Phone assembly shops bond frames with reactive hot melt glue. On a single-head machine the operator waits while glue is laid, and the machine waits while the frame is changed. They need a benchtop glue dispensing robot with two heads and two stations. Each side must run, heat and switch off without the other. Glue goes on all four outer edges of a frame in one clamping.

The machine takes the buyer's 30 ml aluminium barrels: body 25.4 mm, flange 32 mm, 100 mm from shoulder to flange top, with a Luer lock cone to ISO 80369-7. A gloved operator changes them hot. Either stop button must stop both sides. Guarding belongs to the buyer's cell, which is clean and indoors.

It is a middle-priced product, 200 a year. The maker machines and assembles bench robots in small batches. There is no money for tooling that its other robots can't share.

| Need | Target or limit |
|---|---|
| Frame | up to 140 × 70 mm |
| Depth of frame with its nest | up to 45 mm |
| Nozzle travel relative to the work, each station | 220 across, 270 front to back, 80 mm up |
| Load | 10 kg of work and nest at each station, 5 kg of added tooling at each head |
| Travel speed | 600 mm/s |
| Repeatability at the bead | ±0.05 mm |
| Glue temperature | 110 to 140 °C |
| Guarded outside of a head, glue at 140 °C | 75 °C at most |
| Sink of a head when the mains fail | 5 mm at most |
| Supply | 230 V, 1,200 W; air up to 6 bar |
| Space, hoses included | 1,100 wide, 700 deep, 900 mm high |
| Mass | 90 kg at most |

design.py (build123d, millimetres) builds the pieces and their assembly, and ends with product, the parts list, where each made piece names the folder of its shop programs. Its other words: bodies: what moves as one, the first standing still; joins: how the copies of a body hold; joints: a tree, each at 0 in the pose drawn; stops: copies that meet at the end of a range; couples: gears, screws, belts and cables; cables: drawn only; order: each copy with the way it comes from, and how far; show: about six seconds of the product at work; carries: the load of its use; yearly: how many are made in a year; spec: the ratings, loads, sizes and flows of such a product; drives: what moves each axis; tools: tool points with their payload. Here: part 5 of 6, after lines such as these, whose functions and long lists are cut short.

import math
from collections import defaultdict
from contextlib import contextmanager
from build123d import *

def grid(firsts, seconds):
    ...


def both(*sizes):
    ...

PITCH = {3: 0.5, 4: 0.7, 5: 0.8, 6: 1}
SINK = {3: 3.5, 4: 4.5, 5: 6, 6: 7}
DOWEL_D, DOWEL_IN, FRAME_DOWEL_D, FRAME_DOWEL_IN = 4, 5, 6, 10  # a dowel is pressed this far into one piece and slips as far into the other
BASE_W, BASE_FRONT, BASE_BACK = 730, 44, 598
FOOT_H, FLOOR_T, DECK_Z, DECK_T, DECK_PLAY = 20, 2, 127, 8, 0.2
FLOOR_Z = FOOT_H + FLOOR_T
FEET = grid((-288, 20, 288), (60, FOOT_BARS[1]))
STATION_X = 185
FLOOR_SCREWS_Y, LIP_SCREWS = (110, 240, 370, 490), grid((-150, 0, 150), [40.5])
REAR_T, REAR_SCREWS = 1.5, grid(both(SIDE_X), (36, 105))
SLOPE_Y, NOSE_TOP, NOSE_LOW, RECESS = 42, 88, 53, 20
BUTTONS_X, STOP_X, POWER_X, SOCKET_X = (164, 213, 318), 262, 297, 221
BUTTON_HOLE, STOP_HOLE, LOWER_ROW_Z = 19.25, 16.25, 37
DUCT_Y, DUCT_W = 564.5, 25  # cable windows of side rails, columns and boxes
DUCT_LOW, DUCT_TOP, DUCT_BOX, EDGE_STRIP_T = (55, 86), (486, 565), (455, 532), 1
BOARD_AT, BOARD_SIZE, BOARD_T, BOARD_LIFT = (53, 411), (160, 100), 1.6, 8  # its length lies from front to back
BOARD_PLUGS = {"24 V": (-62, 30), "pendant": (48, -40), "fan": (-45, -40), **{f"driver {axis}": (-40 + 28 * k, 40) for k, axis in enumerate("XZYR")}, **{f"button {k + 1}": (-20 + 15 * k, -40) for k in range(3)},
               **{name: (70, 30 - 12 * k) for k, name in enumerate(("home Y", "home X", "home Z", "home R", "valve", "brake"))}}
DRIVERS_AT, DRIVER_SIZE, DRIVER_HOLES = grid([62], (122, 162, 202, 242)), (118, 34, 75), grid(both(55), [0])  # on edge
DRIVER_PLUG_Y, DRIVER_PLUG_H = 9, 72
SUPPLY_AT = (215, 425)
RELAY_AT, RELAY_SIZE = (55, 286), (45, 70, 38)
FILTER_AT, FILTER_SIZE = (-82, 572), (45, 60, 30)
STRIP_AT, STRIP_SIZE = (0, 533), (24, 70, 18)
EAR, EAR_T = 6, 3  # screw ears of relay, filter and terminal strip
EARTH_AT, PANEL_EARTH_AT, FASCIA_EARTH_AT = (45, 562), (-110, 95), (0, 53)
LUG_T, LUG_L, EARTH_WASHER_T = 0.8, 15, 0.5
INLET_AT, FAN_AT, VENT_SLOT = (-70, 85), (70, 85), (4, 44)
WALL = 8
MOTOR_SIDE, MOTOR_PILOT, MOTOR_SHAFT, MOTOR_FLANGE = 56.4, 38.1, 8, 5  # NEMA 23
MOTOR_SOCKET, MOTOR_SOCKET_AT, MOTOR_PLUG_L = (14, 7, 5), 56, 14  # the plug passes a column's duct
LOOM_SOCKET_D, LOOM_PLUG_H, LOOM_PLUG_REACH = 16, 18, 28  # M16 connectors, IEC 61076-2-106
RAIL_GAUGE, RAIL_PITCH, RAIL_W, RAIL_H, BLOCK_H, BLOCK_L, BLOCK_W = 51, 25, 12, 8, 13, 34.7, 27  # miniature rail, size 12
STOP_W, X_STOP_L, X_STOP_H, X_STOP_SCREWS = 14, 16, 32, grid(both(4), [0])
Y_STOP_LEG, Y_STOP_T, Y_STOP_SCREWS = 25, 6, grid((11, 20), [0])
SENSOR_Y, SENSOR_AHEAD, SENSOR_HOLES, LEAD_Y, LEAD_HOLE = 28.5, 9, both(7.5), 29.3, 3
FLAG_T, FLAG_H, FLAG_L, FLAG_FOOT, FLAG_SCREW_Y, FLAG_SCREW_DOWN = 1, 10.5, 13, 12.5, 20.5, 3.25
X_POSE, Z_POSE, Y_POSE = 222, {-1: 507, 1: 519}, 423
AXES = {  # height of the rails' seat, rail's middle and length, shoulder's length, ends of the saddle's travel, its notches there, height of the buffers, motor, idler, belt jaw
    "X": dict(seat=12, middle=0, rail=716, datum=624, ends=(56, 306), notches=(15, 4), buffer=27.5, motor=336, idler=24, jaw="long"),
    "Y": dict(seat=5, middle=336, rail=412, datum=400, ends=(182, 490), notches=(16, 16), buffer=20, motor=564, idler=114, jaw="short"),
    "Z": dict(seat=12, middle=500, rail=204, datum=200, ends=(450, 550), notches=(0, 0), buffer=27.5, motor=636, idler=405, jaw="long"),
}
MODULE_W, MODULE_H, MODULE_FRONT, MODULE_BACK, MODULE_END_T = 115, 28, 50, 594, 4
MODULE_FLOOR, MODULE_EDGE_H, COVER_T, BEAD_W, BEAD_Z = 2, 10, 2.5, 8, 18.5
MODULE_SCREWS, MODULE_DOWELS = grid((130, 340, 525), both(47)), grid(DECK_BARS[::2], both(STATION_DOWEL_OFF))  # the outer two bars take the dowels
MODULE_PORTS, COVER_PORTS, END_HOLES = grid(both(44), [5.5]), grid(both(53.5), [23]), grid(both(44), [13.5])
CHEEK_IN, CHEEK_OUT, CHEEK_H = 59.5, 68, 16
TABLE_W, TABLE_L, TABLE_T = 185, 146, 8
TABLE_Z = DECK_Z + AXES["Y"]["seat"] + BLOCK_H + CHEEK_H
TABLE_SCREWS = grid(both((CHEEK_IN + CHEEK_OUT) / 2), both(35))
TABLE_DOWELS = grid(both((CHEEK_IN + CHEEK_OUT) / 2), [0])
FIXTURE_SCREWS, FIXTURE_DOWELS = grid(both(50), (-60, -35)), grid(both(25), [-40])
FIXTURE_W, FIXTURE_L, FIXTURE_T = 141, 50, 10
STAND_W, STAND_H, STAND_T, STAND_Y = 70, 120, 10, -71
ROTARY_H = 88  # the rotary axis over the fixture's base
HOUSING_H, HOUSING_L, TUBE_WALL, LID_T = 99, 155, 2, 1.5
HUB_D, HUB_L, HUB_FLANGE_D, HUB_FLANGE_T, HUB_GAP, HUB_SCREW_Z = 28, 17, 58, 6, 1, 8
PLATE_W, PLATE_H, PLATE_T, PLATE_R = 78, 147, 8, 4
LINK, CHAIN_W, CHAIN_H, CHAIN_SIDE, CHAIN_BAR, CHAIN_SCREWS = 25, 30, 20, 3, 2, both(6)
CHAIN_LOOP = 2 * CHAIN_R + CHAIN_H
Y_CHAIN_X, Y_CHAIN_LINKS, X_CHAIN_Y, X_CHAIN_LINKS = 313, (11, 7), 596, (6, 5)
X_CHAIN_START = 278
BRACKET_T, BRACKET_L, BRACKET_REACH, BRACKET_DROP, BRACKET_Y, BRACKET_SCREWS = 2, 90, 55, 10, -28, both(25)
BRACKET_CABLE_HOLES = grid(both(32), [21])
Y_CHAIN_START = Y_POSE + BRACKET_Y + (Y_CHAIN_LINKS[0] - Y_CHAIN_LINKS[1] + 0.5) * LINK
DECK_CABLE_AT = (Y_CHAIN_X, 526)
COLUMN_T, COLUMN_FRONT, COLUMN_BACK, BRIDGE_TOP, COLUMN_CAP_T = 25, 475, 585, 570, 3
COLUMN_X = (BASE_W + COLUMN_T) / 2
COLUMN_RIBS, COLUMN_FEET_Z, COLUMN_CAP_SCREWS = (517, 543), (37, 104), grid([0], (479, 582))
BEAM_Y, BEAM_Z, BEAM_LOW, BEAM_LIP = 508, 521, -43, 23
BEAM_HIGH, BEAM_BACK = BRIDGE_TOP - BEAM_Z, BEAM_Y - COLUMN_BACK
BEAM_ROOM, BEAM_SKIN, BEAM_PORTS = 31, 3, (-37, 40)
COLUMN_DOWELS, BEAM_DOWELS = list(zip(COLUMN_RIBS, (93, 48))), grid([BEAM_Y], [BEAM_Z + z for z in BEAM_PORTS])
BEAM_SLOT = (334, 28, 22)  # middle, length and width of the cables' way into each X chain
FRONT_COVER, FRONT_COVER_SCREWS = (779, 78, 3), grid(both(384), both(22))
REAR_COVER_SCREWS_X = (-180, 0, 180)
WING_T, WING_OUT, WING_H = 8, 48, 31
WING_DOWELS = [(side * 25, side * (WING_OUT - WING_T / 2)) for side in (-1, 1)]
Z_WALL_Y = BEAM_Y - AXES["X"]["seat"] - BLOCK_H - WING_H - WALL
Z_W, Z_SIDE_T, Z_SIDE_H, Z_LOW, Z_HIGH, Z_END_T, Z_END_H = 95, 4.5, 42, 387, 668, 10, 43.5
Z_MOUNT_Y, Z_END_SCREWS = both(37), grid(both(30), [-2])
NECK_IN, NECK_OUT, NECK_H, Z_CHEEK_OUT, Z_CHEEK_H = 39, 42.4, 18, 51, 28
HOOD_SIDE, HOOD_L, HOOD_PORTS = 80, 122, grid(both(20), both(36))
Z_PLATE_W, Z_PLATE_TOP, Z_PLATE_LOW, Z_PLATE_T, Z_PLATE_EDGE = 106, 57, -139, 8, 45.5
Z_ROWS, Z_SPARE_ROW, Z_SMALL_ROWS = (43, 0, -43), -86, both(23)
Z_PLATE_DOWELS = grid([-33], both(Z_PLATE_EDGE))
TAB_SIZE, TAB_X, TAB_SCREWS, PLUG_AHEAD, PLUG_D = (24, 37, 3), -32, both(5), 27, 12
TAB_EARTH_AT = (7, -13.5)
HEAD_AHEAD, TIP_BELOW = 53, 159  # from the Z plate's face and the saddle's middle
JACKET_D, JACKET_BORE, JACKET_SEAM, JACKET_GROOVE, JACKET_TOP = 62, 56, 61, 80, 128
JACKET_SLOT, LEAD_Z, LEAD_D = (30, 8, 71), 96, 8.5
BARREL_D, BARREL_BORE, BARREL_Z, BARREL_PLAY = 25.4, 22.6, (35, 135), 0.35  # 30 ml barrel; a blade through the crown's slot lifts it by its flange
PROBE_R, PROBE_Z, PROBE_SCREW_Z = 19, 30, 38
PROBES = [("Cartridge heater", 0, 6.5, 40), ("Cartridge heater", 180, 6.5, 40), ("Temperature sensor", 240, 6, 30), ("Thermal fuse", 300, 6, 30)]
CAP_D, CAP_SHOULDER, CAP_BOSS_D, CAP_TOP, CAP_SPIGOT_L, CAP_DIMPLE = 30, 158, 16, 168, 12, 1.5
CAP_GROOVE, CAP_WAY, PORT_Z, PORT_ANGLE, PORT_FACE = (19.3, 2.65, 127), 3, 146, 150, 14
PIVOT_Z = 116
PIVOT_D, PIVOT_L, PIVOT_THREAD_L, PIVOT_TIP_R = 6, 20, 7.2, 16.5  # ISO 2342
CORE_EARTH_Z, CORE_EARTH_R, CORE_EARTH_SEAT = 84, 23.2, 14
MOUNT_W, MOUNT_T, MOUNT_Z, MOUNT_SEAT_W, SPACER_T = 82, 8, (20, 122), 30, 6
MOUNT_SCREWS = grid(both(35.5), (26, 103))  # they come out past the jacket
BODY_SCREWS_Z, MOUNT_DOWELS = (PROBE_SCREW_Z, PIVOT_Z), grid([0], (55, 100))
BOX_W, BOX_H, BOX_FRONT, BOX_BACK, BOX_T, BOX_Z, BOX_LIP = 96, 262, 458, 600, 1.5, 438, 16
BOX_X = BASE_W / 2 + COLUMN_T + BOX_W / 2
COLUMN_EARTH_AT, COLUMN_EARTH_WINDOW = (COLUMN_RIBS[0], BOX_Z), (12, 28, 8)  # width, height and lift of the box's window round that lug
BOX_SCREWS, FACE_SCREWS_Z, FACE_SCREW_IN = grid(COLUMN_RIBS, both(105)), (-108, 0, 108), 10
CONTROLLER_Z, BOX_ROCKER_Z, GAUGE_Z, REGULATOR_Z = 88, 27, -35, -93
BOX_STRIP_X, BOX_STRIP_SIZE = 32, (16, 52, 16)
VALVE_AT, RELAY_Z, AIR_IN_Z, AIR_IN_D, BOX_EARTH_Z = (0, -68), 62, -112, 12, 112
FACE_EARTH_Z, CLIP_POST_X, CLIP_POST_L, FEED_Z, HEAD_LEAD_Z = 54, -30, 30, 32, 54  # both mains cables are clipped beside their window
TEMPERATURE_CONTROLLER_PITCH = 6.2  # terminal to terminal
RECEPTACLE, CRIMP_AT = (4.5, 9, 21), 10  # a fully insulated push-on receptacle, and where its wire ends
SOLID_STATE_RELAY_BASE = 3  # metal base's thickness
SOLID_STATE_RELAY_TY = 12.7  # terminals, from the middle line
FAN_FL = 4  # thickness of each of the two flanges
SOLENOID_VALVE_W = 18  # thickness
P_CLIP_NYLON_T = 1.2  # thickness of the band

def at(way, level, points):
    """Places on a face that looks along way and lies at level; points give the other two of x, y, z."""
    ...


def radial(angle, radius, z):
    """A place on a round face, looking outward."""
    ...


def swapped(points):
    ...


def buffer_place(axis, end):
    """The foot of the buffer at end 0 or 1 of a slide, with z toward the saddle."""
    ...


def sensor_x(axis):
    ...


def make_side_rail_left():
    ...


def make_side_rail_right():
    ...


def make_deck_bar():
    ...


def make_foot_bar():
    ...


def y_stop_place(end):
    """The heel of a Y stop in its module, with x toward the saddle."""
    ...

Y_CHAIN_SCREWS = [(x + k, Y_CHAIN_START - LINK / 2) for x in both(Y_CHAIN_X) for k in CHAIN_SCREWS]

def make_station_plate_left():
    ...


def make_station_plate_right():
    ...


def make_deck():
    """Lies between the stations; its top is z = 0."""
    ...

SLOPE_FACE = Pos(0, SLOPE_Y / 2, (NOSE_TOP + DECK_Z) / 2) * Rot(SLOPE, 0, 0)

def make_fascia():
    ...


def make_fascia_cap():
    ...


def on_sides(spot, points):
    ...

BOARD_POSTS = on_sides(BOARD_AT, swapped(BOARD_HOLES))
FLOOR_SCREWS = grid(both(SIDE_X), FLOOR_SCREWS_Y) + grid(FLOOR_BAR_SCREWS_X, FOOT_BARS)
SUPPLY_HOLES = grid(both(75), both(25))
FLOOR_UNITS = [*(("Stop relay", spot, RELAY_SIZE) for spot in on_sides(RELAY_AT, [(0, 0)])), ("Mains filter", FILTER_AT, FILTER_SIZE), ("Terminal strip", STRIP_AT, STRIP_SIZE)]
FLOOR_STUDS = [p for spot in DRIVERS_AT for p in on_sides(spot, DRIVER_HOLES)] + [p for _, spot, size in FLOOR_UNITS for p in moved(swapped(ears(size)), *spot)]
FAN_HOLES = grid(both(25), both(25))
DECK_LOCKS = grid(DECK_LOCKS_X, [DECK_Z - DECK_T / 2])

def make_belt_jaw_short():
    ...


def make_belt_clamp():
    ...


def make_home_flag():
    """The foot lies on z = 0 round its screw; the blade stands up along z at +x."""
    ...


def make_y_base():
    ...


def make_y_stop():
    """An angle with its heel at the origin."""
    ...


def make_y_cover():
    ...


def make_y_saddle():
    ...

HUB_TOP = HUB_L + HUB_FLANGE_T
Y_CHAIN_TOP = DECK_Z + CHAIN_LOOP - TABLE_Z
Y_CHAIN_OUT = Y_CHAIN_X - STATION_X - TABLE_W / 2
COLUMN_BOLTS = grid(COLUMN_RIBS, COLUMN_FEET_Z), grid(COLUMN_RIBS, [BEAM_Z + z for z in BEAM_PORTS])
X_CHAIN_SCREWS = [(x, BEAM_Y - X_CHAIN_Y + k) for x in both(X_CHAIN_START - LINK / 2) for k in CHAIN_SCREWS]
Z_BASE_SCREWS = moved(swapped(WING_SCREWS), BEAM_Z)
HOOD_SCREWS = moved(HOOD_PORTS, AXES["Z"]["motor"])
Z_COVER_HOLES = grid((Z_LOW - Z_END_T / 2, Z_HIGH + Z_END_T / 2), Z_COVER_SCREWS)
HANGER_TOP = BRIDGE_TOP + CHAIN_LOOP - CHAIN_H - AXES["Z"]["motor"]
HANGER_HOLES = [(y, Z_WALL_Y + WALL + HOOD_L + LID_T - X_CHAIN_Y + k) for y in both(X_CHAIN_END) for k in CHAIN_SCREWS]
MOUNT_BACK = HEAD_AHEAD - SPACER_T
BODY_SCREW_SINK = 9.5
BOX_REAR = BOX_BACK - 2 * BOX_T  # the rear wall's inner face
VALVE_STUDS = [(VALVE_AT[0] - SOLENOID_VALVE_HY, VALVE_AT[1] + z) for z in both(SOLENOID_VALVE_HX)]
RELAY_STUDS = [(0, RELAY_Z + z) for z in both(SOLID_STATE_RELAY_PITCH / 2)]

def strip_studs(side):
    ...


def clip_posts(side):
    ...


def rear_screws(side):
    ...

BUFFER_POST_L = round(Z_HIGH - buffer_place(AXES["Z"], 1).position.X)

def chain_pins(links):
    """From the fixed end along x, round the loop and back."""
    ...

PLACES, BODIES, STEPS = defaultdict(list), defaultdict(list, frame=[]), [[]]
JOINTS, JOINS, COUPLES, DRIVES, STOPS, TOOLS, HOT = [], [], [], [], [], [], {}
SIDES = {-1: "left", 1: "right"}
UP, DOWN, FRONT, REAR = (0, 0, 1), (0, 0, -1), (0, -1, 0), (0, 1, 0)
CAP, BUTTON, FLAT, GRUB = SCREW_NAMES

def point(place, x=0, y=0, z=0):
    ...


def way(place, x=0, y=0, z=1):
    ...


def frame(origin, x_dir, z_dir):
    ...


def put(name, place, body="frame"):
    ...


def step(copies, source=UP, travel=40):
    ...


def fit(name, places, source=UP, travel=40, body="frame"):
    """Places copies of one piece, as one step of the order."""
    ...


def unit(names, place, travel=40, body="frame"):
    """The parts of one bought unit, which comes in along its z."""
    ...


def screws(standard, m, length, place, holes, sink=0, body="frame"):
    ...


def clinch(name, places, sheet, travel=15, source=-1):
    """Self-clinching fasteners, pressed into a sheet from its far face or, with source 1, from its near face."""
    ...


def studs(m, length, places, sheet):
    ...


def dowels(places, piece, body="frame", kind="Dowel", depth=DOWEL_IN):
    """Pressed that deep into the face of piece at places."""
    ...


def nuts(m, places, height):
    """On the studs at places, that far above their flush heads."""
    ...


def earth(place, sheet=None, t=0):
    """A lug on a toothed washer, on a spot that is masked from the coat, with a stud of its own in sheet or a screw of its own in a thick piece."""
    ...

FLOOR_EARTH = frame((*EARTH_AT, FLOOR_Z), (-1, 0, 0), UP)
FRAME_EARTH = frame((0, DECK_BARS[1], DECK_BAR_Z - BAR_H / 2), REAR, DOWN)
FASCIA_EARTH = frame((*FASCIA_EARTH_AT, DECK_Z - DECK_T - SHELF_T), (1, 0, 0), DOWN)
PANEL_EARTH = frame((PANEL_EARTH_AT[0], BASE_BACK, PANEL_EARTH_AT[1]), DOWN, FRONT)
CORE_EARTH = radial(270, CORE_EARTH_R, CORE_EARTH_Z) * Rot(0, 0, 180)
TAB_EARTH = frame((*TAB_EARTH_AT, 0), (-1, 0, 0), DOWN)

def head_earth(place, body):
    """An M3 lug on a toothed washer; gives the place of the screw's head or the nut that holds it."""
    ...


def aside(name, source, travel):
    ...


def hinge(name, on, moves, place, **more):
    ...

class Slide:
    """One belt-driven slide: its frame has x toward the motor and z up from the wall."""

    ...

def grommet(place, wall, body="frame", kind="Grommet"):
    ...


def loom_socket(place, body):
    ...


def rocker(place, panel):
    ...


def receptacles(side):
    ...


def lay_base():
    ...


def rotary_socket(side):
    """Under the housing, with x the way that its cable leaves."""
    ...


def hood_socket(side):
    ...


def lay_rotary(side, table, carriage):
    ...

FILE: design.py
def lay_station(side, deck):
    y = Slide("Y", side, frame((side * STATION_X, 0, DECK_Z), REAR, UP), "frame", Y_POSE)
    fit("Y base", y.place)
    screws(CAP, 4, 12, y.place, at("+Z", MODULE_EDGE_H, MODULE_SCREWS), SINK[4])
    y.rails()
    y.blocks()
    y.switch(deck)
    y.drive(socket_angle=90 * side)
    y.plug()
    for end in (0, 1):
        fit("Y stop", y.place * y_stop_place(end))
        screws(CAP, 4, 12, y.place * y_stop_place(end), at("+Z", Y_STOP_T, Y_STOP_SCREWS))
    y.saddle(at("+Z", CHEEK_H, swapped(TABLE_DOWELS)))
    for end in (0, 1):
        y.buffer(end)
    plates = [y.place * Pos(MODULE_FRONT, 0) * Rot(0, 0, 180), y.place * Pos(MODULE_BACK, 0)]
    fit("Y cover", y.place)
    for plate in plates:
        fit("Y end plate", plate, way(plate, 1, 0, 0))
        screws(BUTTON, 4, 12, plate, at("+X", MODULE_END_T, MODULE_PORTS))
        screws(BUTTON, 3, 10, plate, at("+X", MODULE_END_T, COVER_PORTS))
    table = Pos(side * STATION_X, Y_POSE, TABLE_Z)
    top, = fit("Table", table, body=y.body)
    screws(CAP, 4, 12, table, at("+Z", TABLE_T, TABLE_SCREWS), SINK[4], y.body)
    JOINS.extend([pin, top, "press"] for pin in fit("Fixture dowel", [table * Pos(*p, 0.5) for p in FIXTURE_DOWELS], body=y.body))
    lay_rotary(side, table, y.body)
    y.joint["flexes"], = fit("Y chain", frame((side * Y_CHAIN_X, Y_CHAIN_START, DECK_Z), FRONT, UP))
    screws(BUTTON, 3, 8, Location(), at("+Z", DECK_Z + CHAIN_BAR, [p for p in Y_CHAIN_SCREWS if p[0] * side > 0]))
    bracket = table * frame((side * TABLE_W / 2, BRACKET_Y, 0), (side, 0, 0), UP)
    angle, = fit("Chain bracket", bracket, body=y.body)
    grommet(bracket * at("+X", BRACKET_T, BRACKET_CABLE_HOLES)[side > 0], angle, y.body)
    screws(BUTTON, 4, 10, bracket, at("+X", BRACKET_T, grid(BRACKET_SCREWS, [TABLE_T / 2])), body=y.body)
    holes = [(Y_CHAIN_OUT + x, 0) for x in CHAIN_SCREWS]
    screws(BUTTON, 3, 10, bracket, at("+Z", Y_CHAIN_TOP + BRACKET_T, holes), body=y.body)
    fit("Chain nut", [bracket * p for p in at("-Z", Y_CHAIN_TOP - CHAIN_BAR, holes)], DOWN, 20, y.body)


def lay_beam(slides):
    beam = slides[1].place
    wall, = fit("Beam", beam)
    slides[1].rails()
    fit("X stop", beam, FRONT)
    screws(CAP, 4, 16, beam, at("-Z", -WALL, X_STOP_SCREWS))
    for side, x in slides.items():
        dowels(at("+X" if side > 0 else "-X", side * BASE_W / 2, BEAM_DOWELS), wall, kind="Frame dowel", depth=FRAME_DOWEL_IN)
        x.blocks()
        x.switch(wall)
        x.drive()
        x.saddle(at("+Z", WING_H, WING_DOWELS))
        x.buffer(0)


def lay_bridge():
    slides = {side: Slide("X", side, frame((0, BEAM_Y, BEAM_Z), (side, 0, 0), FRONT), "frame", X_POSE) for side in SIDES}
    beam = slides[1].place
    for side in SIDES:  # the beam slides on to the left column's dowel holes, and the right column closes the bridge
        fit(f"Column {SIDES[side]}", Pos(side * COLUMN_X, 0, 0), (side, 0, 0))
        outer = ("+X" if side > 0 else "-X", side * (COLUMN_X + COLUMN_T / 2))
        screws(CAP, 6, 30, Location(), at(*outer, COLUMN_BOLTS[0]), SINK[6])
        if side < 0:
            with aside("beam", (1, 0, 0), 40):
                lay_beam(slides)
        screws(CAP, 6, 30, Location(), at(*outer, COLUMN_BOLTS[1]), SINK[6])
    for side in SIDES:
        slides[side].buffer(1)
        slides[side].plug()
        cap = Pos(side * COLUMN_X, 0, BRIDGE_TOP - COLUMN_CAP_T)
        fit("Column cap", cap)
        screws(BUTTON, 3, 10, cap, at("+Z", COLUMN_CAP_T, COLUMN_CAP_SCREWS))
        foot = Pos(side * COLUMN_X, 0, FLOOR_Z - COLUMN_CAP_T)  # a second cap shuts the mains cables' duct from below
        fit("Column cap", foot, DOWN, 15)
        screws(BUTTON, 3, 10, foot, at("-Z", 0, COLUMN_CAP_SCREWS))
    front, rear = beam * Pos(0, 0, BEAM_Y - COLUMN_FRONT), beam * Pos(0, 0, BEAM_BACK)
    fit("Front cover", front, FRONT)
    screws(BUTTON, 3, 8, front, at("+Z", FRONT_COVER[2], FRONT_COVER_SCREWS))
    fit("Rear cover", rear, REAR)
    screws(BUTTON, 3, 6, rear, at("-Z", -LID_T, grid(REAR_COVER_SCREWS_X, BEAM_PORTS)))
    return slides


def head_place(side):
    return Pos(side * X_POSE, Z_WALL_Y - AXES["Z"]["seat"] - BLOCK_H - Z_CHEEK_H - Z_PLATE_T - HEAD_AHEAD, Z_POSE[side] - TIP_BELOW)


def tab_place(side):
    return head_place(side) * Pos(TAB_X, HEAD_AHEAD + Z_PLATE_T, TIP_BELOW + Z_PLATE_TOP)


Y_HOME = AXES["Y"]["ends"][1] + SENSOR_AHEAD - FLAG_L - Y_POSE  # here the nozzle stands 53 in front of the fixture plate
Y_OUT = Y_HOME - 300  # where the tables are loaded
YOKE_SWING, KNOB_TURNS = [-22, 145], 32
ELBOW, ELBOW_SWIVEL = radial(PORT_ANGLE, PORT_FACE, PORT_Z) * Rot(0, 0, 180), 50


def lay_head(side, body, plate):
    head, name = head_place(side), SIDES[side]
    yoke, knob = f"yoke {name}", f"clamp screw {name}"
    lower_ring, upper_ring = (head * Pos(0, 0, z) for z in BODY_SCREWS_Z)
    dowels([head * p for p in at("-Y", HEAD_AHEAD, MOUNT_DOWELS)], plate, body, "Mount dowel")
    fit("Head spacer", head * Pos(0, MOUNT_BACK, 0), FRONT, body=body)
    with aside(f"heater {name}", FRONT, 40):
        fit("Heater core", head, body=body)
        fit("Insulating ring", upper_ring, DOWN, 110, body)
        for piece, angle, d, _ in PROBES:
            probe, = fit(piece, head * Rot(0, 0, angle) * Pos(PROBE_R, 0, PROBE_Z), DOWN, 55, body)
            screws(GRUB, 3, 3, head, [radial(angle, PROBE_R + d / 2 + 3, PROBE_SCREW_Z)], body=body)
            if piece == "Cartridge heater":
                HOT[probe] = 150
        screws(BUTTON, 3, 6, head_earth(head * CORE_EARTH, body), [Location()], body=body)
        jacket, = fit("Jacket", head, DOWN, 130, body)
        bush = head * radial(180, JACKET_D / 2, LEAD_Z)
        fit("Lead tie", bush * Pos(0, 0, -7), way(bush), 15, body)  # tied round the lead, it takes a pull against the bush
        JOINS.append([*fit("Lead bush", bush, way(bush), 10, body), jacket, "snap"])
        fit("Insulating ring", lower_ring, DOWN, 30, body)
        fit("Jacket cup", head, DOWN, 60, body)
        fit("Head mount", head, REAR, body=body)
        screws(CAP, 4, 20, head, at("+Y", MOUNT_BACK, grid([0], BODY_SCREWS_Z)), BODY_SCREW_SINK, body)
        unit(["Barrel", "Barrel piston"], head, 120, body)
        with aside(f"air cap {name}", UP, 25):
            cap, = fit("Air cap", head * Rot(0, 0, PORT_ANGLE), body=body)
            fit("Cap seal", head * Pos(0, 0, CAP_GROOVE[2] + CAP_GROOVE[1] / 2), DOWN, 10, body)
            elbow, swivel = head * ELBOW, f"air elbow {name}"
            parts = step([put("Cap elbow stud", elbow, body), put("Cap elbow", elbow, swivel), put("Cap elbow collar", elbow, swivel)], way(elbow), 15)
            hinge(swivel, body, swivel, elbow, range=[-ELBOW_SWIVEL, ELBOW_SWIVEL], holds_by=parts[:2])  # off the head it swivels all round
        fit("Yoke", head, FRONT, 50, yoke)
        for angle in (0, 180):
            pivot = head * radial(angle, PIVOT_TIP_R, PIVOT_Z)
            fit("Yoke pivot", pivot, way(pivot), 30, body)
        tip = head * Pos(0, 0, CAP_TOP - CAP_DIMPLE)
        grip, stud = unit(["Clamp knob", "Clamp stud"], tip, 35, knob)
        nozzle, = fit("Nozzle", head, DOWN, 25, body)  # it centres the cone while the knob holds the barrel lightly on its seat; then the knob is tightened
    screws(CAP, 4, 16, head, at("-Y", MOUNT_BACK - MOUNT_T, MOUNT_SCREWS), SINK[4], body)
    JOINTS.append({"name": knob, "type": "screw", "on": yoke, "moves": knob, "at": point(tip), "axis": list(UP), "pitch": PITCH[5], "range": [0, 360 * KNOB_TURNS], "comes_out": True})
    STOPS.append({"joint": knob, "at": 0, "between": [stud, cap]})
    hinge(yoke, body, yoke, head * Pos(0, 0, PIVOT_Z) * Rot(0, 90, 0), range=YOKE_SWING, after={knob: 1440}, holds_by=[stud, cap])
    return nozzle


def lay_z_unit(side, x):
    z = Slide("Z", side, frame((side * X_POSE, Z_WALL_Y, 0), UP, FRONT), x.body, Z_POSE[side])
    hood = z.place * Pos(z.axis["motor"], 0, -WALL)
    hanger = hood * Pos(0, 0, -HOOD_L - LID_T)
    with aside(z.name + " base", FRONT, 40):
        wall, = fit("Z base", z.place, body=x.body)
        z.rails()
        z.drive("Brake motor")
        with aside(z.name + " hood", REAR, HOOD_L + 10):
            fit("Hood", hood * Rot(0, 0, 90 - 90 * side), body=x.body)
            loom_socket(hood_socket(side), x.body)
        screws(CAP, 3, 16, z.place, at("+Z", z.axis["seat"], HOOD_SCREWS), 10, x.body)
        fit("Hood lid", hood * Pos(0, 0, -HOOD_L), REAR, body=x.body)
        screws(BUTTON, 3, 6, hanger, at("-Z", 0, HOOD_PORTS[2:]), body=x.body)
        fit("Chain hanger", hanger, REAR, body=x.body)
        screws(BUTTON, 3, 8, hanger, at("-Z", -BRACKET_T, HOOD_PORTS[:2]), body=x.body)
    screws(CAP, 4, 16, z.place, at("+Z", z.axis["seat"], Z_BASE_SCREWS), z.axis["seat"], x.body)
    z.blocks(both_ends=True)
    z.switch(wall)
    for plate in (z.place * Pos(Z_LOW, 0) * Rot(0, 0, 180), z.place * Pos(Z_HIGH, 0)):
        fit("Z end plate", plate, way(plate, 1, 0, 0), 20, x.body)
        screws(CAP, 4, 12, plate, at("+X", Z_END_T, Z_END_SCREWS), SINK[4], x.body)
    z.saddle(at("+Z", Z_CHEEK_H, Z_PLATE_DOWELS))
    unit(["Buffer post"], z.place * buffer_place(z.axis, 1) * Pos(0, 0, -BUFFER_POST_L), 12, x.body)
    for end in (0, 1):
        z.buffer(end)
    unit(["Loom plug"], hood_socket(side), 15, x.body)
    z.joint["after"] = {f"Y {SIDES[side]}": Y_OUT}  # the fixture needn't be right out, only clear of the head
    cover, plate = z.place * Pos(0, 0, Z_END_H), z.top * Pos(0, 0, Z_CHEEK_H)
    fit("Z cover", cover, FRONT, body=x.body)
    screws(BUTTON, 3, 8, cover, at("+Z", COVER_T, Z_COVER_HOLES), body=x.body)
    carrier, = fit(f"Z plate {SIDES[side]}", plate, FRONT, body=z.body)
    screws(CAP, 4, 12, plate, at("+Z", Z_PLATE_T, grid(Z_ROWS if side > 0 else Z_ROWS[:2], both(Z_PLATE_EDGE))), SINK[4], z.body)
    if side < 0:
        screws(CAP, 3, 12, plate, at("+Z", Z_PLATE_T, grid(Z_SMALL_ROWS, both(Z_PLATE_EDGE))), SINK[3], z.body)
    tab = tab_place(side)
    socket = tab * Pos(0, -PLUG_AHEAD)
    with aside(f"plug tab {SIDES[side]}", UP, 25):
        fit("Plug tab", tab, body=z.body)
        screws(BUTTON, 3, 8, tab, at("+Z", TAB_SIZE[2], [TAB_EARTH_AT]), body=z.body)
        fit("Nut M3", head_earth(tab * TAB_EARTH, z.body), DOWN, 15, z.body)
        fit("Head socket", socket, DOWN, 20, z.body)
        fit("Head socket nut", socket * Pos(0, 0, TAB_SIZE[2]), UP, 20, z.body)
    screws(BUTTON, 3, 8, tab, at("+Z", TAB_SIZE[2], grid(TAB_SCREWS, [-Z_PLATE_T / 2])), body=z.body)
    fit("Head plug", socket, UP, 20, z.body)
    nozzle = lay_head(side, z.body, carrier)
    TOOLS.append({"on": nozzle, "at": point(head_place(side)), "payload_kg": 5})
    x.joint["flexes"], = fit("X chain", frame((side * X_CHAIN_START, X_CHAIN_Y, BRIDGE_TOP), (-side, 0, 0), UP), REAR)
    screws(BUTTON, 3, 6, Location(), at("+Z", BRIDGE_TOP + CHAIN_BAR, [(u, BEAM_Y - w) for u, w in X_CHAIN_SCREWS if u * side > 0]))
    holes = [p for p in HANGER_HOLES if p[0] * side < 0]
    screws(BUTTON, 3, 10, hanger, at("+X", HANGER_TOP + CHAIN_BAR, holes), body=x.body)
    fit("Chain nut", [hanger * p for p in at("-X", HANGER_TOP - BRACKET_T, holes)], DOWN, 20, x.body)


def box_place(side):
    return Pos(side * BOX_X, 0, BOX_Z)


def on_face(side, z):
    return box_place(side) * Pos(0, BOX_FRONT, z) * Rot(90, 0, 0)


def on_rear(side, z):
    return box_place(side) * frame((0, BOX_REAR, z), UP, FRONT)


def strip_place(side):
    return box_place(side) * Pos(side * BOX_STRIP_X, BOX_REAR, RELAY_Z) * Rot(90, 0, 0)


def box_earth(side):
    return on_rear(side, BOX_EARTH_Z) * Rot(0, 0, 90)


def column_earth(side):
    return frame((side * (COLUMN_X + COLUMN_T / 2), *COLUMN_EARTH_AT), UP, (side, 0, 0))


def face_earth(side):
    return box_place(side) * frame((side * (2 * BOX_T - BOX_W / 2), BOX_FRONT + FACE_SCREW_IN, FACE_EARTH_Z), UP, (side, 0, 0))


def lay_box(side):
    box, name, inward = box_place(side), SIDES[side], "-X" if side > 0 else "+X"
    with aside(f"box {name}", (side, 0, 0), 40):
        body, = fit(f"Box body {name}", box)
        outside = lambda points: [box * p for p in at("-Y", BOX_REAR + BOX_T, points)]
        for m, length, points in ((3, 25, VALVE_STUDS), (4, 10, RELAY_STUDS), (3, 8, strip_studs(side))):
            studs(m, length, outside(points), body)
        clinch("Clip post", outside(clip_posts(side)), body, CLIP_POST_L + 5)
        clinch("Clinch nut", [box * p for p in at("-Y", BOX_REAR, rear_screws(side))], body, source=1)
        edge = box * frame((side * (BOX_T - BOX_W / 2), DUCT_Y, sum(DUCT_BOX) / 2 - BOX_Z), REAR, (side, 0, 0))
        JOINS.append([*fit("Edge strip", edge, way(edge), 5), body, "glue"])
        valve, relay, inlet = on_rear(side, VALVE_AT[1]), on_rear(side, RELAY_Z), box * Pos(0, BOX_REAR + BOX_T, AIR_IN_Z) * Rot(-90, 0, 0)
        with aside(f"valve {name}", FRONT, 30):
            unit(["Air valve", "Air valve ends", "Air valve coil"], valve)
            for port in (frame((0, 13.5, 9), (1, 0, 0), (0, 1, 0)), frame((-8, -13.5, 9), (1, 0, 0), (0, -1, 0))):
                unit(["Valve fitting", "Valve fitting collar"], valve * port, 15)
            unit(["Silencer"], valve * frame((8, -13.5, 9), (1, 0, 0), (0, -1, 0)), 15)
        nuts(3, outside(VALVE_STUDS), BOX_T + SOLENOID_VALVE_W)
        unit(["Heater relay base", "Heater relay", "Heater relay terminals", "Heater relay lamp"], relay)
        nuts(4, outside(RELAY_STUDS), BOX_T + SOLID_STATE_RELAY_BASE)
        fit("Box terminals", strip_place(side), FRONT)
        nuts(3, outside(strip_studs(side)), BOX_T + EAR_T)
        earth(box_earth(side), body, BOX_T)
        top = BOX_REAR + BOX_T - CLIP_POST_L
        fit("Cable clip", [box * frame((side * CLIP_POST_X, top, z), toward, FRONT) for z, toward in ((FEED_Z, DOWN), (HEAD_LEAD_Z, UP))], FRONT, 15)
        screws(BUTTON, 4, 10, box, at("-Y", top - 2 * P_CLIP_NYLON_T - 0.2, clip_posts(side)))
        fit("Air inlet", inlet, REAR, 20)
        fit("Air inlet nut", inlet * Pos(0, 0, -BOX_T - 3), FRONT, 140)
    screws(BUTTON, 4, 10, box, at("+X" if side > 0 else "-X", side * (BOX_T - BOX_W / 2), BOX_SCREWS))
    earth(column_earth(side))
    with aside(f"box face {name}", (side, 0, 0), 110):
        face, = fit(f"Box face {name}", box)
        lip = at("+X" if side > 0 else "-X", side * (2 * BOX_T - BOX_W / 2), grid([BOX_FRONT + FACE_SCREW_IN], FACE_SCREWS_Z))
        clinch("Clinch nut", [box * p for p in lip], face, source=1)  # these, and the stud, are of the hardened kind for stainless sheet
        earth(face_earth(side), face, BOX_T)
        controller, gauge, regulator = (on_face(side, z) for z in (CONTROLLER_Z, GAUGE_Z, REGULATOR_Z))
        case, foils, _ = unit(["Temperature controller", "Temperature controller face", "Temperature controller terminals"], controller, 100)
        JOINS.append([foils, case, "glue"])
        JOINS.append([*fit("Controller clip", controller * Pos(0, 0, -BOX_T), REAR, 90), case, "clamp"])
        JOINS.append([*fit("Terminal cover", controller, REAR, 10), case, "clamp"])
        rocker(on_face(side, BOX_ROCKER_Z), face)
        step([*(put(part, gauge) for part in ("Gauge", "Gauge dial", "Gauge pointer")), put("Gauge lens", gauge * Pos(0, 0, 3))], FRONT, 50)
        fit("Gauge nut", gauge * Pos(0, 0, -BOX_T - 5), REAR, 45)
        fit("Regulator", regulator, REAR, 45)
        fit("Regulator nut", regulator, FRONT, 40)
    screws(BUTTON, 3, 6, box, at(inward, -side * BOX_W / 2, grid([BOX_FRONT + FACE_SCREW_IN], FACE_SCREWS_Z)))
    screws(BUTTON, 3, 6, box, at("+Y", BOX_BACK, rear_screws(side)))


def board_place(side):
    return Pos(side * BOARD_AT[0], BOARD_AT[1], FLOOR_Z + BOARD_LIFT) * Rot(0, 0, 90)


def lay_electrics():
    floor = Pos(0, 0, FLOOR_Z)
    with aside("floor", DOWN, 60):
        sheet, = fit("Floor", floor)
        posts, pins = ([floor * Pos(*p, -FLOOR_T) for p in points] for points in (BOARD_POSTS, FLOOR_STUDS))
        clinch("Standoff", posts, sheet)
        studs(3, 8, pins, sheet)
        studs(6, 12, at("-Z", FLOOR_Z, FEET), sheet)
        fit("Motion board", [board_place(side) for side in SIDES])
        screws(BUTTON, 3, 6, floor, at("+Z", BOARD_LIFT + BOARD_T, BOARD_POSTS))
        fit("Stepper driver", [floor * Pos(*p) for spot in DRIVERS_AT for p in on_sides(spot, [(0, 0)])])
        for side in SIDES:
            unit(["Power supply", "Power supply terminal cover"], floor * frame((side * SUPPLY_AT[0], SUPPLY_AT[1], 0), (-side, 0, 0), UP))
        screws(BUTTON, 4, 5, floor, at("-Z", -FLOOR_T, on_sides(SUPPLY_AT, SUPPLY_HOLES)))  # 3 deep: the supply allows 4 at most
        for name, spot, _ in FLOOR_UNITS:
            fit(name, floor * Pos(*spot) * Rot(0, 0, 90))
        nuts(3, pins, FLOOR_T + EAR_T)
        earth(FLOOR_EARTH, sheet, FLOOR_T)
    screws(BUTTON, 4, 10, floor, at("-Z", -FLOOR_T, FLOOR_SCREWS))
    screws(BUTTON, 3, 6, floor, at("-Z", -FLOOR_T, LIP_SCREWS))
    for x, y in FEET:
        step([put(name, Pos(x, y, FOOT_H)) for name in ("Foot", "Foot washer")], DOWN)
    fit("Deck", Pos(0, 0, DECK_Z), REAR, BASE_BACK)
    panel = Pos(0, BASE_BACK, 0)
    fan = panel * Pos(FAN_AT[0], 0, FAN_AT[1]) * Rot(90, 0, 0) * Rot(0, 0, -90)
    with aside("rear panel", REAR, 50):
        rear, = fit("Rear panel", panel)
        JOINS.append([*unit(["Mains inlet"], panel * Pos(INLET_AT[0], REAR_T, INLET_AT[1]) * Rot(-90, 0, 180)), rear, "snap"])
        earth(PANEL_EARTH, rear, REAR_T)
        unit(["Fan", "Fan rotor", "Fan leads"], fan)
        for x, y in FAN_HOLES:
            fit("Nut M4", fan * Pos(x, y, FAN_FL), way(fan, x / abs(x), y / abs(y), 0), 15)
        screws(BUTTON, 4, 10, fan, at("-Z", -REAR_T, FAN_HOLES))
    screws(BUTTON, 4, 10, panel, at("+Y", REAR_T, REAR_SCREWS))
    screws(BUTTON, 3, 6, panel, at("+Y", REAR_T, DECK_LOCKS))


for side, bed in lay_base().items():
    lay_station(side, bed)
for side, slide in lay_bridge().items():
    lay_z_unit(side, slide)
for side in SIDES:
    lay_box(side)
lay_electrics()

# ---------------------------------------------------------------- cables and hoses
# 230 V AC, 5.3 A: inlet with a T6.3 A fuse > filter > terminal strip > each front rocker > strip > that side's supply (1.75 A) and box (0.9 A).
# Earth: inlet > lugs on floor and rear panel; the floor's lug > strip > lugs on frame and fascia, and by a core of each box feed > lugs on the box's body and face and on the column; by the head lead > lug on the plug tab,
# which carries the connector's shell, > lug on the head's core, and the heaters' sheaths. Beam, plates and deck are bolted to earthed pieces on faces that are masked from the anodising.
# Box, 230 V: terminals > rocker > temperature controller and heater relay; relay > thermal fuse > two 100 W heaters, and Pt100 > controller, by the five-core silicone head lead.
# 24 V DC, 14.6 A a side, in 1.5 mm2: supply > motion board (0.8 A fuse: logic, switches, pendant and the fan, which both boards feed through a diode each); supply > the stop relay's instant contact > board (0.8 A fuse: valve and two brakes);
# supply > the relay's delayed contacts > four drivers (Z 4 A, the others 3 A).
# Each stop button has a contact in both relays' coil circuits. Either one at once vents both heads and sets all four brakes, and the boards ramp all axes down in 0.15 s; the motors hold until
# the delayed contacts cut all eight drivers after 0.5 s (stop category 1). The boards then wait for Home. They hold a Z slide to 50 mm/s downward, so that its head sinks less than 5 when the mains fail.
# Board > drivers: step and direction. Driver > motor: one loom with phases and encoder, plugged at both ends: X and Y on the motor, Z and R on hood and housing, with two contacts to each phase lead.
# The Z and R looms also carry their brake and home switch. Through side rails, columns and beam all lines run in braided sleeves, which are left out
# Board inputs: X and Y home switches by their own leads, three buttons, and the pendant's RS232 socket. The two-pin plugs can't be swapped: JST PH for the buttons, XH for the fan, VH for the valve, NV for the brake.
# Air, from the 1.5 bar that the valve needs to 6 bar: inlet on the box's rear > regulator (and gauge) > 3/2 valve with silencer > column > beam > X chain > cap elbow, in PTFE tube.
CABLES, FAN_OUT_R = [], 25
LEAD, HOSE, GREY, EARTH = "black rubber", "clear", "grey plastic", "#7fae2e plastic"


def free(*points):
    """Points that a cable sweeps through where it hangs free."""
    return [Vector(*p) for p in points]


def run(d, finish, *corners, body="frame"):
    """A cable from corner to corner, each rounded; a name among the corners changes the body that carries those after it."""
    path, sweeps = [], []
    for corner in corners:
        if isinstance(corner, str):
            body = corner
        else:
            path.append((body, Vector(*corner)))
            sweeps.append(isinstance(corner, Vector))
    ways = [(b - a).normalized() for (_, a), (_, b) in zip(path, path[1:])]
    through = [(*path[0], ways[0])]
    for (on, corner), sweep, before, after in zip(path[1:], sweeps[1:], ways, ways[1:]):
        back = 3.2 * d * math.tan(math.radians(before.get_angle(after)) / 2)
        through += [(on, corner, (before + after).normalized())] if sweep else [(on, corner - before * back, before), (on, corner + after * back, after)]
    through.append((*path[-1], ways[-1]))
    CABLES.append({"d": d, "finish": finish, "through": [[on, [round(v, 2) for v in p], [round(v, 3) for v in w]] for on, p, w in through]})


def shifted(corners, x=0, y=0, z=0):
    return [(a + x, b + y, c + z) for a, b, c in corners]


def loop(chain):
    """Corners round a chain's loop, given how to place a pin."""
    return lambda links: [chain(x, z) for x, z in chain_pins(links)[links[0]:links[0] + 5]]


def barrel(lug, beyond=0):
    """Where a wire leaves an earth lug, or a point beyond it."""
    return point(lug, LUG_L + beyond, 0, EARTH_WASHER_T + 2)


def board_header(side, plug, high):
    """Down from that height on to a plug of a motion board."""
    x, y, z = point(board_place(side), *BOARD_PLUGS[plug], BOARD_T)
    return [(x, y, high), (x, y, z)]

def lay_cables(s):
    name = SIDES[s]
    x_body, y_body, z_body = (f"{letter} {name} carriage" for letter in "XYZ")
    side = lambda *corners: [c if isinstance(c, str) else (s * c[0], c[1], c[2]) for c in corners]
    plug_z, supply_z, over_drivers = FLOOR_Z + DRIVER_PLUG_H, FLOOR_Z + 29.5, DECK_Z - DECK_T - 5
    strip_y, strip_z, relay_y, relay_z = STRIP_AT[1], FLOOR_Z + STRIP_SIZE[2], RELAY_AT[1], FLOOR_Z + RELAY_SIZE[2]
    duct, chain_z = COLUMN_X, BRIDGE_TOP + CHAIN_H / 2
    rows = {letter: y + DRIVER_PLUG_Y for letter, (_, y) in zip("XZYR", DRIVERS_AT)}
    header = lambda plug, high: board_header(s, plug, high)
    terminal = lambda letter, x: [(x, rows[letter], plug_z), (x, rows[letter], over_drivers)]
    to_board = lambda letter, x: side(*terminal(letter, x), (x, 274, over_drivers), (x, 298, 80))
    loom = lambda letter, lane: [*terminal(letter, 102), (135, rows[letter], over_drivers), (lane, rows[letter] + 40, 78)]
    # mains and 24 V
    split = (s * POWER_X, 108, 62)
    run(6, LEAD, *side((8, strip_y, strip_z), (8, strip_y, 72), (135, 480, 72), (215, 400, 64), (215, 200, 62)), split)
    for place, colour in zip(receptacles(s), ("brown plastic", "blue plastic") * 2):
        x, y, z = point(place, z=-RECEPTACLE[2])
        run(2.5, colour, split, (x, y + 11, 60), (x, y + 11, z), point(place, z=-CRIMP_AT))
    run(5, LEAD, *side((18, strip_y, strip_z), (18, strip_y, 78), (115, 450, 78), (115, 450, supply_z)))
    run(5, "red plastic", *side((115, 400, supply_z), (115, 400, 82), (84, relay_y + 12, 82), (84, relay_y + 12, relay_z)))
    run(3, "red plastic", *side((115, 410, supply_z), (115, 410, 68)), *header("24 V", 68))
    run(3, "red plastic", *side((50, relay_y + 12, relay_z), (50, relay_y + 12, 72)), *shifted(header("24 V", 72), y=3.8))
    for k, letter in enumerate(rows):
        x = 23 + 6 * k
        run(4, "red plastic", *side((x, relay_y, relay_z), (x, relay_y, over_drivers), *terminal(letter, x)[::-1]))
        run(4, GREY, *to_board(letter, x + 33), *header("driver " + letter, 80))
    for plug, letter, x in (("home Z", "Z", 89), ("brake", "Z", 92), ("home R", "R", 95), ("brake", "R", 98)):  # cores that leave the looms at the drivers; the two brakes share a plug
        run(2, GREY, *to_board(letter, x), *header(plug, 76))
    # fascia
    for (k, x), pole in grid(enumerate(BUTTONS_X), (-1, 1)):
        lug = point(SLOPE_FACE, s * x + 4.75 * pole, 0, -36)
        run(1.5, GREY, lug, (lug[0], 54, 71), (lug[0], 110, 71), (s * (138 + 5 * k) + pole, 320, 71), *shifted(header(f"button {k + 1}", 71), y=pole))
    run(4, "yellow plastic", point(SLOPE_FACE, s * (STOP_X + 4.4), -6.7, -33), *side((STOP_X, 48, 68), (STOP_X, 115, 76), (150, relay_y - 14, 76), (82, relay_y - 14, 76), (82, relay_y - 14, relay_z)))
    run(3, GREY, *side((SOCKET_X, RECESS + 11, LOWER_ROW_Z), (SOCKET_X, 55, LOWER_ROW_Z), (SOCKET_X, 70, 57), (SOCKET_X, 110, 57), (160, 350, 60)), *header("pendant", 60))
    # Y motor and home switch; R motor through the Y chain
    plug_x, socket_z = STATION_X - MOTOR_SIDE / 2 - MOTOR_PLUG_L + 4, DECK_Z - DECK_T - MOTOR_SOCKET_AT
    run(6, LEAD, *side(*loom("Y", 180), (180, 440, 78), (plug_x, 510, socket_z), (plug_x, AXES["Y"]["motor"] - MOTOR_SOCKET[0] / 2, socket_z)))
    home = (s * STATION_X - LEAD_Y - 0.2, sensor_x(AXES["Y"]))
    run(2, GREY, (*home, DECK_Z + AXES["Y"]["seat"]), (*home, 86), (home[0], 522, 86), *header("home Y", 86))
    y_loop = loop(lambda x, z: (Y_CHAIN_X, Y_CHAIN_START - x, DECK_Z + z))(Y_CHAIN_LINKS)
    hole_y, rotary = Y_POSE + BRACKET_Y + BRACKET_CABLE_HOLES[1][0], TABLE_Z + TABLE_T + FIXTURE_T + ROTARY_H
    outlet = lambda socket: [point(socket, LOOM_PLUG_REACH + out, 0, LOOM_PLUG_H) for out in (20, 0)]
    run(5, LEAD, *side(*loom("R", 290), (Y_CHAIN_X, DECK_CABLE_AT[1], 72), (Y_CHAIN_X, DECK_CABLE_AT[1], DECK_Z + CHAIN_H / 2), *y_loop, y_body, (Y_CHAIN_X, hole_y, y_loop[-1][2]), (264, hole_y, 175)),
        *outlet(rotary_socket(s)))
    for socket, gap, body in ((rotary_socket(s), HOUSING_H + ROTARY_H - STAND_H, y_body), (hood_socket(s), HOOD_SIDE / 2, x_body)):  # the motors' own leads
        run(5, LEAD, point(socket, z=-7), point(socket, z=MOTOR_SIDE / 2 - gap), body=body)
    run(2, GREY, *side((STATION_X, Y_POSE + STAND_Y, rotary - LEAD_Y - 0.2), (STATION_X, 385, rotary - LEAD_Y - 0.2), (STATION_X, 400, rotary - 42), (STATION_X, 440, rotary - 42), (STATION_X, 440, rotary - MOTOR_SIDE / 2)), body=y_body)
    # up the column
    lanes, back = [DUCT_Y - 7.5, DUCT_Y - 0.5, DUCT_Y + 7.5], X_CHAIN_Y - DUCT_Y - 0.5
    top, beam_void = BRIDGE_TOP + CHAIN_LOOP - CHAIN_H / 2, BEAM_Z + BEAM_PORTS[1]
    x_chain = lambda y, end: [(BEAM_SLOT[0] + 9, y, beam_void), (BEAM_SLOT[0] - 12, y, chain_z), (X_CHAIN_START + 18, y + back, chain_z),
                              *loop(lambda x, z: (X_CHAIN_START - x, y + back, BRIDGE_TOP + z))(X_CHAIN_LINKS), x_body, (end, y + back, top)]
    run(6, LEAD, *side(*loom("Z", 333), (326, lanes[0], 64), (duct, lanes[0], 64), (duct, lanes[0], beam_void), *x_chain(lanes[0], X_POSE + HOOD_SIDE / 2 + LOOM_PLUG_H)), *outlet(hood_socket(s)))
    run(6, LEAD, *side(*loom("X", 240), (250, lanes[2], 64), (duct - 2, lanes[2], 64), (duct - 2, lanes[2], BEAM_Z - MOTOR_SOCKET[0] / 2)))
    lead_z, lead_x = BEAM_Z + s * (LEAD_Y + 0.2), sensor_x(AXES["X"])
    run(2, GREY, *side((lead_x, BEAM_Y - AXES["X"]["seat"], lead_z), (lead_x, 561, lead_z), (duct - 3, 561, lead_z), (duct - 3, 561, 76), (300, 561, 76), (235, 520, 76)), *header("home X", 70))
    z_lead = (s * X_POSE - LEAD_Y, sensor_x(AXES["Z"]))
    run(2, GREY, (z_lead[0], Z_WALL_Y - AXES["Z"]["seat"], z_lead[1]), (z_lead[0], 480, z_lead[1]), (s * X_POSE - 10, 520, z_lead[1] - 3), (s * X_POSE, 530, AXES["Z"]["motor"] - MOTOR_SIDE / 2), body=x_body)
    # box
    box = BOX_X
    way_of = lambda k, out=0: point(strip_place(s), 0, 8 * k - 20, BOX_STRIP_SIZE[2] + out)
    to_strip = lambda k: (way_of(k, 21), way_of(k))
    tab = lambda x, y, out=0: point(on_face(s, BOX_ROCKER_Z), x, y, -25 - out)
    to_screw = lambda x, row: [point(on_face(s, CONTROLLER_Z), out * x, TEMPERATURE_CONTROLLER_PITCH * (row - 2.5), z) for out, z in ((31, -97), (31, -81), (20, -81))]
    relay = lambda end, y, out=0: point(on_rear(s, RELAY_Z), 24.3 * end, SOLID_STATE_RELAY_TY * y, 17 + out)
    run(6, LEAD, *side((28, strip_y, strip_z), (28, strip_y, 72), (110, 512, 72), (270, 512, 72), (290, lanes[1], 70), (duct + 2, lanes[1], 70), (duct + 2, lanes[1], BOX_Z + FEED_Z), (box, lanes[1], BOX_Z + FEED_Z)))
    for z, ways in ((FEED_Z, {0: "brown plastic", 1: "blue plastic", 5: EARTH}), (HEAD_LEAD_Z, {2: "blue plastic", 3: "brown plastic", 5: EARTH})):
        for k, colour in ways.items():  # the cores of the feed and of the head lead
            run(2, colour, (s * box, lanes[1], BOX_Z + z), *to_strip(k))
    coil = point(on_rear(s, VALVE_AT[1]), 68, 0, 9)
    run(4, GREY, *header("valve", 66)[::-1], *side((245, 522, 82), (310, 554.2, 80), (duct + 4, 554.2, 80), (duct + 4, 554.2, 463), (410, 554.2, 463)), (coil[0], coil[1], 460), coil)
    for row, (colour, pole) in enumerate((("brown plastic", -5.5), ("blue plastic", 5.5))):
        run(2.5, colour, tab(10, pole), tab(10, pole, 45), *to_strip(row))
        run(2, colour, tab(0, pole), tab(0, pole, 72), *to_screw(1, row))
    run(2.5, "brown plastic", tab(0, -5.5), tab(0, -5.5, 50), relay(-1, s, 14), relay(-1, s))
    run(2.5, "blue plastic", tab(0, 5.5), tab(0, 5.5, 50), *to_strip(2))
    run(2.5, "brown plastic", relay(-1, -s), relay(-1, -s, 20), *to_strip(3))
    for row, colour in ((4, "red plastic"), (5, "black plastic")):
        run(1.5, colour, *to_screw(1, row)[::-1], relay(1, 2 * row - 9, 14), relay(1, 2 * row - 9))
    for row in (0, 1):  # the head lead's two sensor cores go straight to the controller
        run(1.5, "white plastic", (s * box, lanes[1], BOX_Z + HEAD_LEAD_Z), *to_screw(-1, row))
    run(2.5, EARTH, barrel(box_earth(s)), barrel(box_earth(s), 13), *shifted([barrel(box_earth(s), 13)], y=-40), *to_strip(5))
    run(2.5, EARTH, barrel(face_earth(s)), barrel(face_earth(s), 14), (s * (box - 34), 545, BOX_Z + 100), *to_strip(5))
    run(2.5, EARTH, barrel(column_earth(s)), barrel(column_earth(s), 5), point(column_earth(s), LUG_L + 25, 0, 25), (s * (box - 8), 552, BOX_Z + 58), *to_strip(5))
    inlet, outlet = point(on_rear(s, VALVE_AT[1]), -8, -30.2, 9), point(on_rear(s, VALVE_AT[1]), 0, 30.2, 9)
    ports = [point(on_face(s, REGULATOR_Z), x, 0, -58) for x in (-8, 8)]
    run(4, HOSE, (s * box, BOX_REAR + BOX_T - 14, BOX_Z + AIR_IN_Z), (s * box, 565, BOX_Z + AIR_IN_Z), (ports[0][0], 532, ports[0][2]), ports[0])
    run(4, HOSE, ports[1], (ports[1][0], 532, ports[1][2]), (inlet[0] + 13, 558, inlet[2]), (inlet[0] + 13, inlet[1], inlet[2]), inlet)
    gauge_port, gauge = point(on_face(s, REGULATOR_Z), 0, 26, -34), point(on_face(s, GAUGE_Z), 0, 0, -38)
    run(4, HOSE, gauge_port, (gauge_port[0], gauge_port[1], gauge_port[2] + 20), (gauge[0], 550, gauge_port[2]), (gauge[0], 550, gauge[2]), gauge)
    # over the Z unit to the head
    head = head_place(s)
    plug, elbow = point(tab_place(s), 0, -PLUG_AHEAD, 41), point(head * ELBOW, 18.5, 0, 12)
    arch = free(*{-1: [(-288, 520, 670), (-240, 485, 700), (-205, 445, 710), (-186, 410, 700), (-188, 385, 678), (-210, 368, 651)],
                  1: [(298, 525, 676), (255, 485, 703), (215, 445, 716), (175, 405, 722), (155, 385, 708), (153, 370, 682), (170, 364, 652)]}[s])
    run(6, LEAD, *side((box, lanes[1], BOX_Z + HEAD_LEAD_Z), (duct, lanes[1], BOX_Z + HEAD_LEAD_Z), (duct, lanes[1], beam_void), *x_chain(lanes[1], 303)),
        *arch, z_body, (plug[0], plug[1], plug[2] + 18), plug)
    arch = free(*{-1: [(-282, 524, 680), (-246, 480, 708), (-200, 425, 729), (-213, 380, 686), (-233, 356, 636), (-238, 346, 575)],
                  1: [(300, 528, 686), (260, 485, 710), (215, 445, 727), (170, 405, 732), (147, 378, 696), (160, 356, 646), (182, 347, 592)]}[s])
    into_column = {-1: [(box - 18, lanes[2], 484), (duct + 4, lanes[2], 484)], 1: [(outlet[0] - 13, lanes[2], 462), (duct + 4, lanes[2], 490)]}[s]
    run(4, HOSE, outlet, (outlet[0] - 13, outlet[1], outlet[2]), (outlet[0] - 13, lanes[2], 420), *side(*into_column, (duct + 4, lanes[2], beam_void), *x_chain(lanes[2], 310)),
        *arch, z_body, (elbow[0], elbow[1], elbow[2] + 22), elbow)
    socket = point(tab_place(s), 0, -PLUG_AHEAD, -14)
    tab_lug = tab_place(s) * TAB_EARTH
    run(1.2, EARTH, barrel(tab_lug), barrel(tab_lug, 4), point(tab_place(s), -12, -PLUG_AHEAD, -10), point(tab_place(s), -5, -PLUG_AHEAD, -10), body=z_body)
    bow = {-1: [(-38, 28, 176), (-54, 14, 144), (-67, 2, 115)], 1: [(-44, 26, 168), (-68, 14, 156), (-76, 4, 134), (-62, 0, 110)]}[s]
    run(6, LEAD, socket, (socket[0], socket[1], socket[2] - 14), *free(*(point(head, *p) for p in [*bow, (-46, 0, LEAD_Z + 0.5)])), point(head, -34, 0, LEAD_Z), point(head, -FAN_OUT_R, 0, LEAD_Z), body=z_body)
    # in the core's waist the lead fans out: live > thermal fuse > both heaters > neutral; earth to the core and both sheaths; two cores to the sensor
    heater, second_heater, sensor, fuse = PROBES

    def core(colour, probe, out, across, onto=None):
        """From a probe's end round the waist to the head lead, or to the same place on another probe."""
        def rising(probe):
            place = head * Rot(0, 0, probe[1]) * Pos(PROBE_R + out, across)
            return [point(place, z=PROBE_Z + probe[3]), point(place, z=LEAD_Z + across)]

        turn = ((onto[1] if onto else 180) - probe[1] + 179) % 360 - 179
        arc = [point(head * Rot(0, 0, probe[1] + a), PROBE_R + 2 + out, 0, LEAD_Z + across) for a in range(0, turn, 30 if turn > 0 else -30)[1:]]
        run(1.2, colour, *rising(probe), *arc, *(rising(onto)[::-1] if onto else [point(head, -FAN_OUT_R, out, LEAD_Z + across)]), body=z_body)

    core("brown plastic", fuse, 0, -1.4)
    core("brown plastic", fuse, 0, 1.4, heater)
    core("brown plastic", heater, 0, 1.4, second_heater)
    for probe in (heater, second_heater):
        core("blue plastic", probe, 0, -1.4)
        core(EARTH, probe, 1.8, 0)
    for across in both(1.4):
        core("white plastic", sensor, 0, across)
    ring = [point(head * Rot(0, 0, angle), CORE_EARTH_R + 2, 0, z) for angle, z in ((270, CORE_EARTH_Z + LUG_L), (270, LEAD_Z + 9), (240, LEAD_Z + 9), (210, LEAD_Z + 5))]
    run(1.2, EARTH, *ring, point(head, -FAN_OUT_R, -1.5, LEAD_Z + 1.5), body=z_body)


for side in SIDES:
    lay_cables(side)
INLET_TABS = (INLET_AT[0], BASE_BACK + REAR_T - 32, INLET_AT[1])
FILTER_TOP, STRIP_TOP = FLOOR_Z + FILTER_SIZE[2], FLOOR_Z + STRIP_SIZE[2]
run(4, LEAD, INLET_TABS, (INLET_AT[0], 535, INLET_AT[1]), (FILTER_AT[0] - 20, 535, 80), (FILTER_AT[0] - 20, 562, 72), (FILTER_AT[0] - 20, 562, FILTER_TOP))
run(4, LEAD, (FILTER_AT[0] + 24, 556, FILTER_TOP), (FILTER_AT[0] + 24, 556, 66), (0, STRIP_AT[1] + 8, 66), (0, STRIP_AT[1] + 8, STRIP_TOP))
run(3, EARTH, (INLET_TABS[0], INLET_TABS[1], INLET_AT[1] + 5), (INLET_AT[0], 545, 92), (-25, 556, 72), barrel(FLOOR_EARTH, 25), barrel(FLOOR_EARTH))
run(3, EARTH, *shifted([INLET_TABS], z=5), (INLET_AT[0], 550, 92), (PANEL_EARTH_AT[0], 550, 60), barrel(PANEL_EARTH, 20), barrel(PANEL_EARTH))
run(3, EARTH, barrel(FLOOR_EARTH), barrel(FLOOR_EARTH, 13), *shifted([barrel(FLOOR_EARTH, 13)], z=32), (0, STRIP_AT[1], 56), (0, STRIP_AT[1], STRIP_TOP))
run(3, EARTH, barrel(FRAME_EARTH), barrel(FRAME_EARTH, 13), (0, STRIP_AT[1], 84), (0, STRIP_AT[1], STRIP_TOP))
run(3, EARTH, barrel(FASCIA_EARTH), barrel(FASCIA_EARTH, 15), (30, 66, 75), (0, 95, 62), (0, STRIP_AT[1] - 8, 62), (0, STRIP_AT[1] - 8, STRIP_TOP))
run(4, "yellow plastic", *((x, RELAY_AT[1] + 14, FLOOR_Z + RELAY_SIZE[2] + z) for x, z in ((-30, 0), (-30, 14), (30, 14), (30, 0))))
for (side, high), (colour, pole) in grid(((1, 85), (-1, 80)), (("red plastic", -1), ("black plastic", 1))):  # the fan, from both boards
    run(1.2, colour, *shifted([(FAN_AT[0] - 42, BASE_BACK - 0.7, FAN_AT[1]), (15, BASE_BACK - 2, FAN_AT[1]), (13, 520, 85)], z=0.6 * pole), *shifted(board_header(side, "fan", high), y=1.25 * pole))

# Both tables come out to be loaded and run in past the nozzles, to the middle of an 8 mm frame on a 5 mm nest; each head lays a bead along its short edge, the plate turns, and it lays one along the long edge.
BEAD_AHEAD, BEAD_GAP = 9, 2
Y_IN = point(head_place(1))[1] + BEAD_AHEAD - (Y_POSE + STAND_Y - HUB_GAP - HUB_TOP - PLATE_T)
ROTARY_Z = TABLE_Z + TABLE_T + FIXTURE_T + ROTARY_H


def pose(seconds, x=None, tip=None, y=None, turn=None):
    move = {}
    for side, name in SIDES.items():
        for joint, value in ((f"X {name}", x and x - X_POSE), (f"Z {name}", tip and ROTARY_Z + tip + TIP_BELOW - Z_POSE[side]), (f"Y {name}", y), (f"R {name}", turn and turn * side)):
            if value is not None:
                move[joint] = value
    return {"move": move, "seconds": seconds}


SHOW = [pose(1, x=290, tip=115, y=Y_OUT), pose(1, x=STATION_X + PLATE_W / 2 - PLATE_R, y=Y_IN), pose(1.3, tip=PLATE_H / 2 + BEAD_GAP), pose(0.8, x=STATION_X - PLATE_W / 2 + PLATE_R),
        pose(0.3, tip=100), pose(0.7, x=STATION_X - PLATE_H / 2 + PLATE_R, turn=90), pose(1.9, tip=PLATE_W / 2 + BEAD_GAP), pose(1.2, x=STATION_X + PLATE_H / 2 - PLATE_R),
        pose(0.4, tip=100), pose(0.7, x=X_POSE, y=0, turn=0)]


def flows(side):
    """Air from the cap's port to the piston; glue from under the piston to the nozzle's tip."""
    head = head_place(side)
    return [{"of": "air", "bar": 6, "in": point(head * ELBOW, z=-6), "out": point(head, z=BARREL_Z[1] - CAP_SPIGOT_L - 2), "bore": 1.8},
            {"of": "hot melt glue", "bar": 6, "in": point(head, z=BARREL_Z[0] + 20), "out": point(head, z=0.5), "bore": 0.5}]


def copies(name, piece):
    return [place * piece for place in PLACES[name]]


if __name__ == "__main__":
    assembly = Compound(children=[
        *copies("Side rail left", make_side_rail_left()),  # Side rail left
        *copies("Deck bar", make_deck_bar()),  # Deck bar
        *copies("Foot bar", make_foot_bar()),  # Foot bar
        *copies("Side rail right", make_side_rail_right()),  # Side rail right
        *copies("Deck", make_deck()),  # Deck
        *copies("Station plate left", make_station_plate_left()),  # Station plate left
        *copies("Station plate right", make_station_plate_right()),  # Station plate right
        *copies("Fascia", make_fascia()),  # Fascia
        *copies("Fascia cap", make_fascia_cap()),  # Fascia cap
        *copies("Y base", make_y_base()),  # Y base
        *copies("Y stop", make_y_stop()),  # Y stop
        *copies("Y saddle", make_y_saddle()),  # Y saddle
        *copies("Belt jaw short", make_belt_jaw_short()),  # Belt jaw short
        *copies("Belt clamp", make_belt_clamp()),  # Belt clamp
        *copies("Home flag", make_home_flag()),  # Home flag
        *copies("Y cover", make_y_cover()),  # Y cover
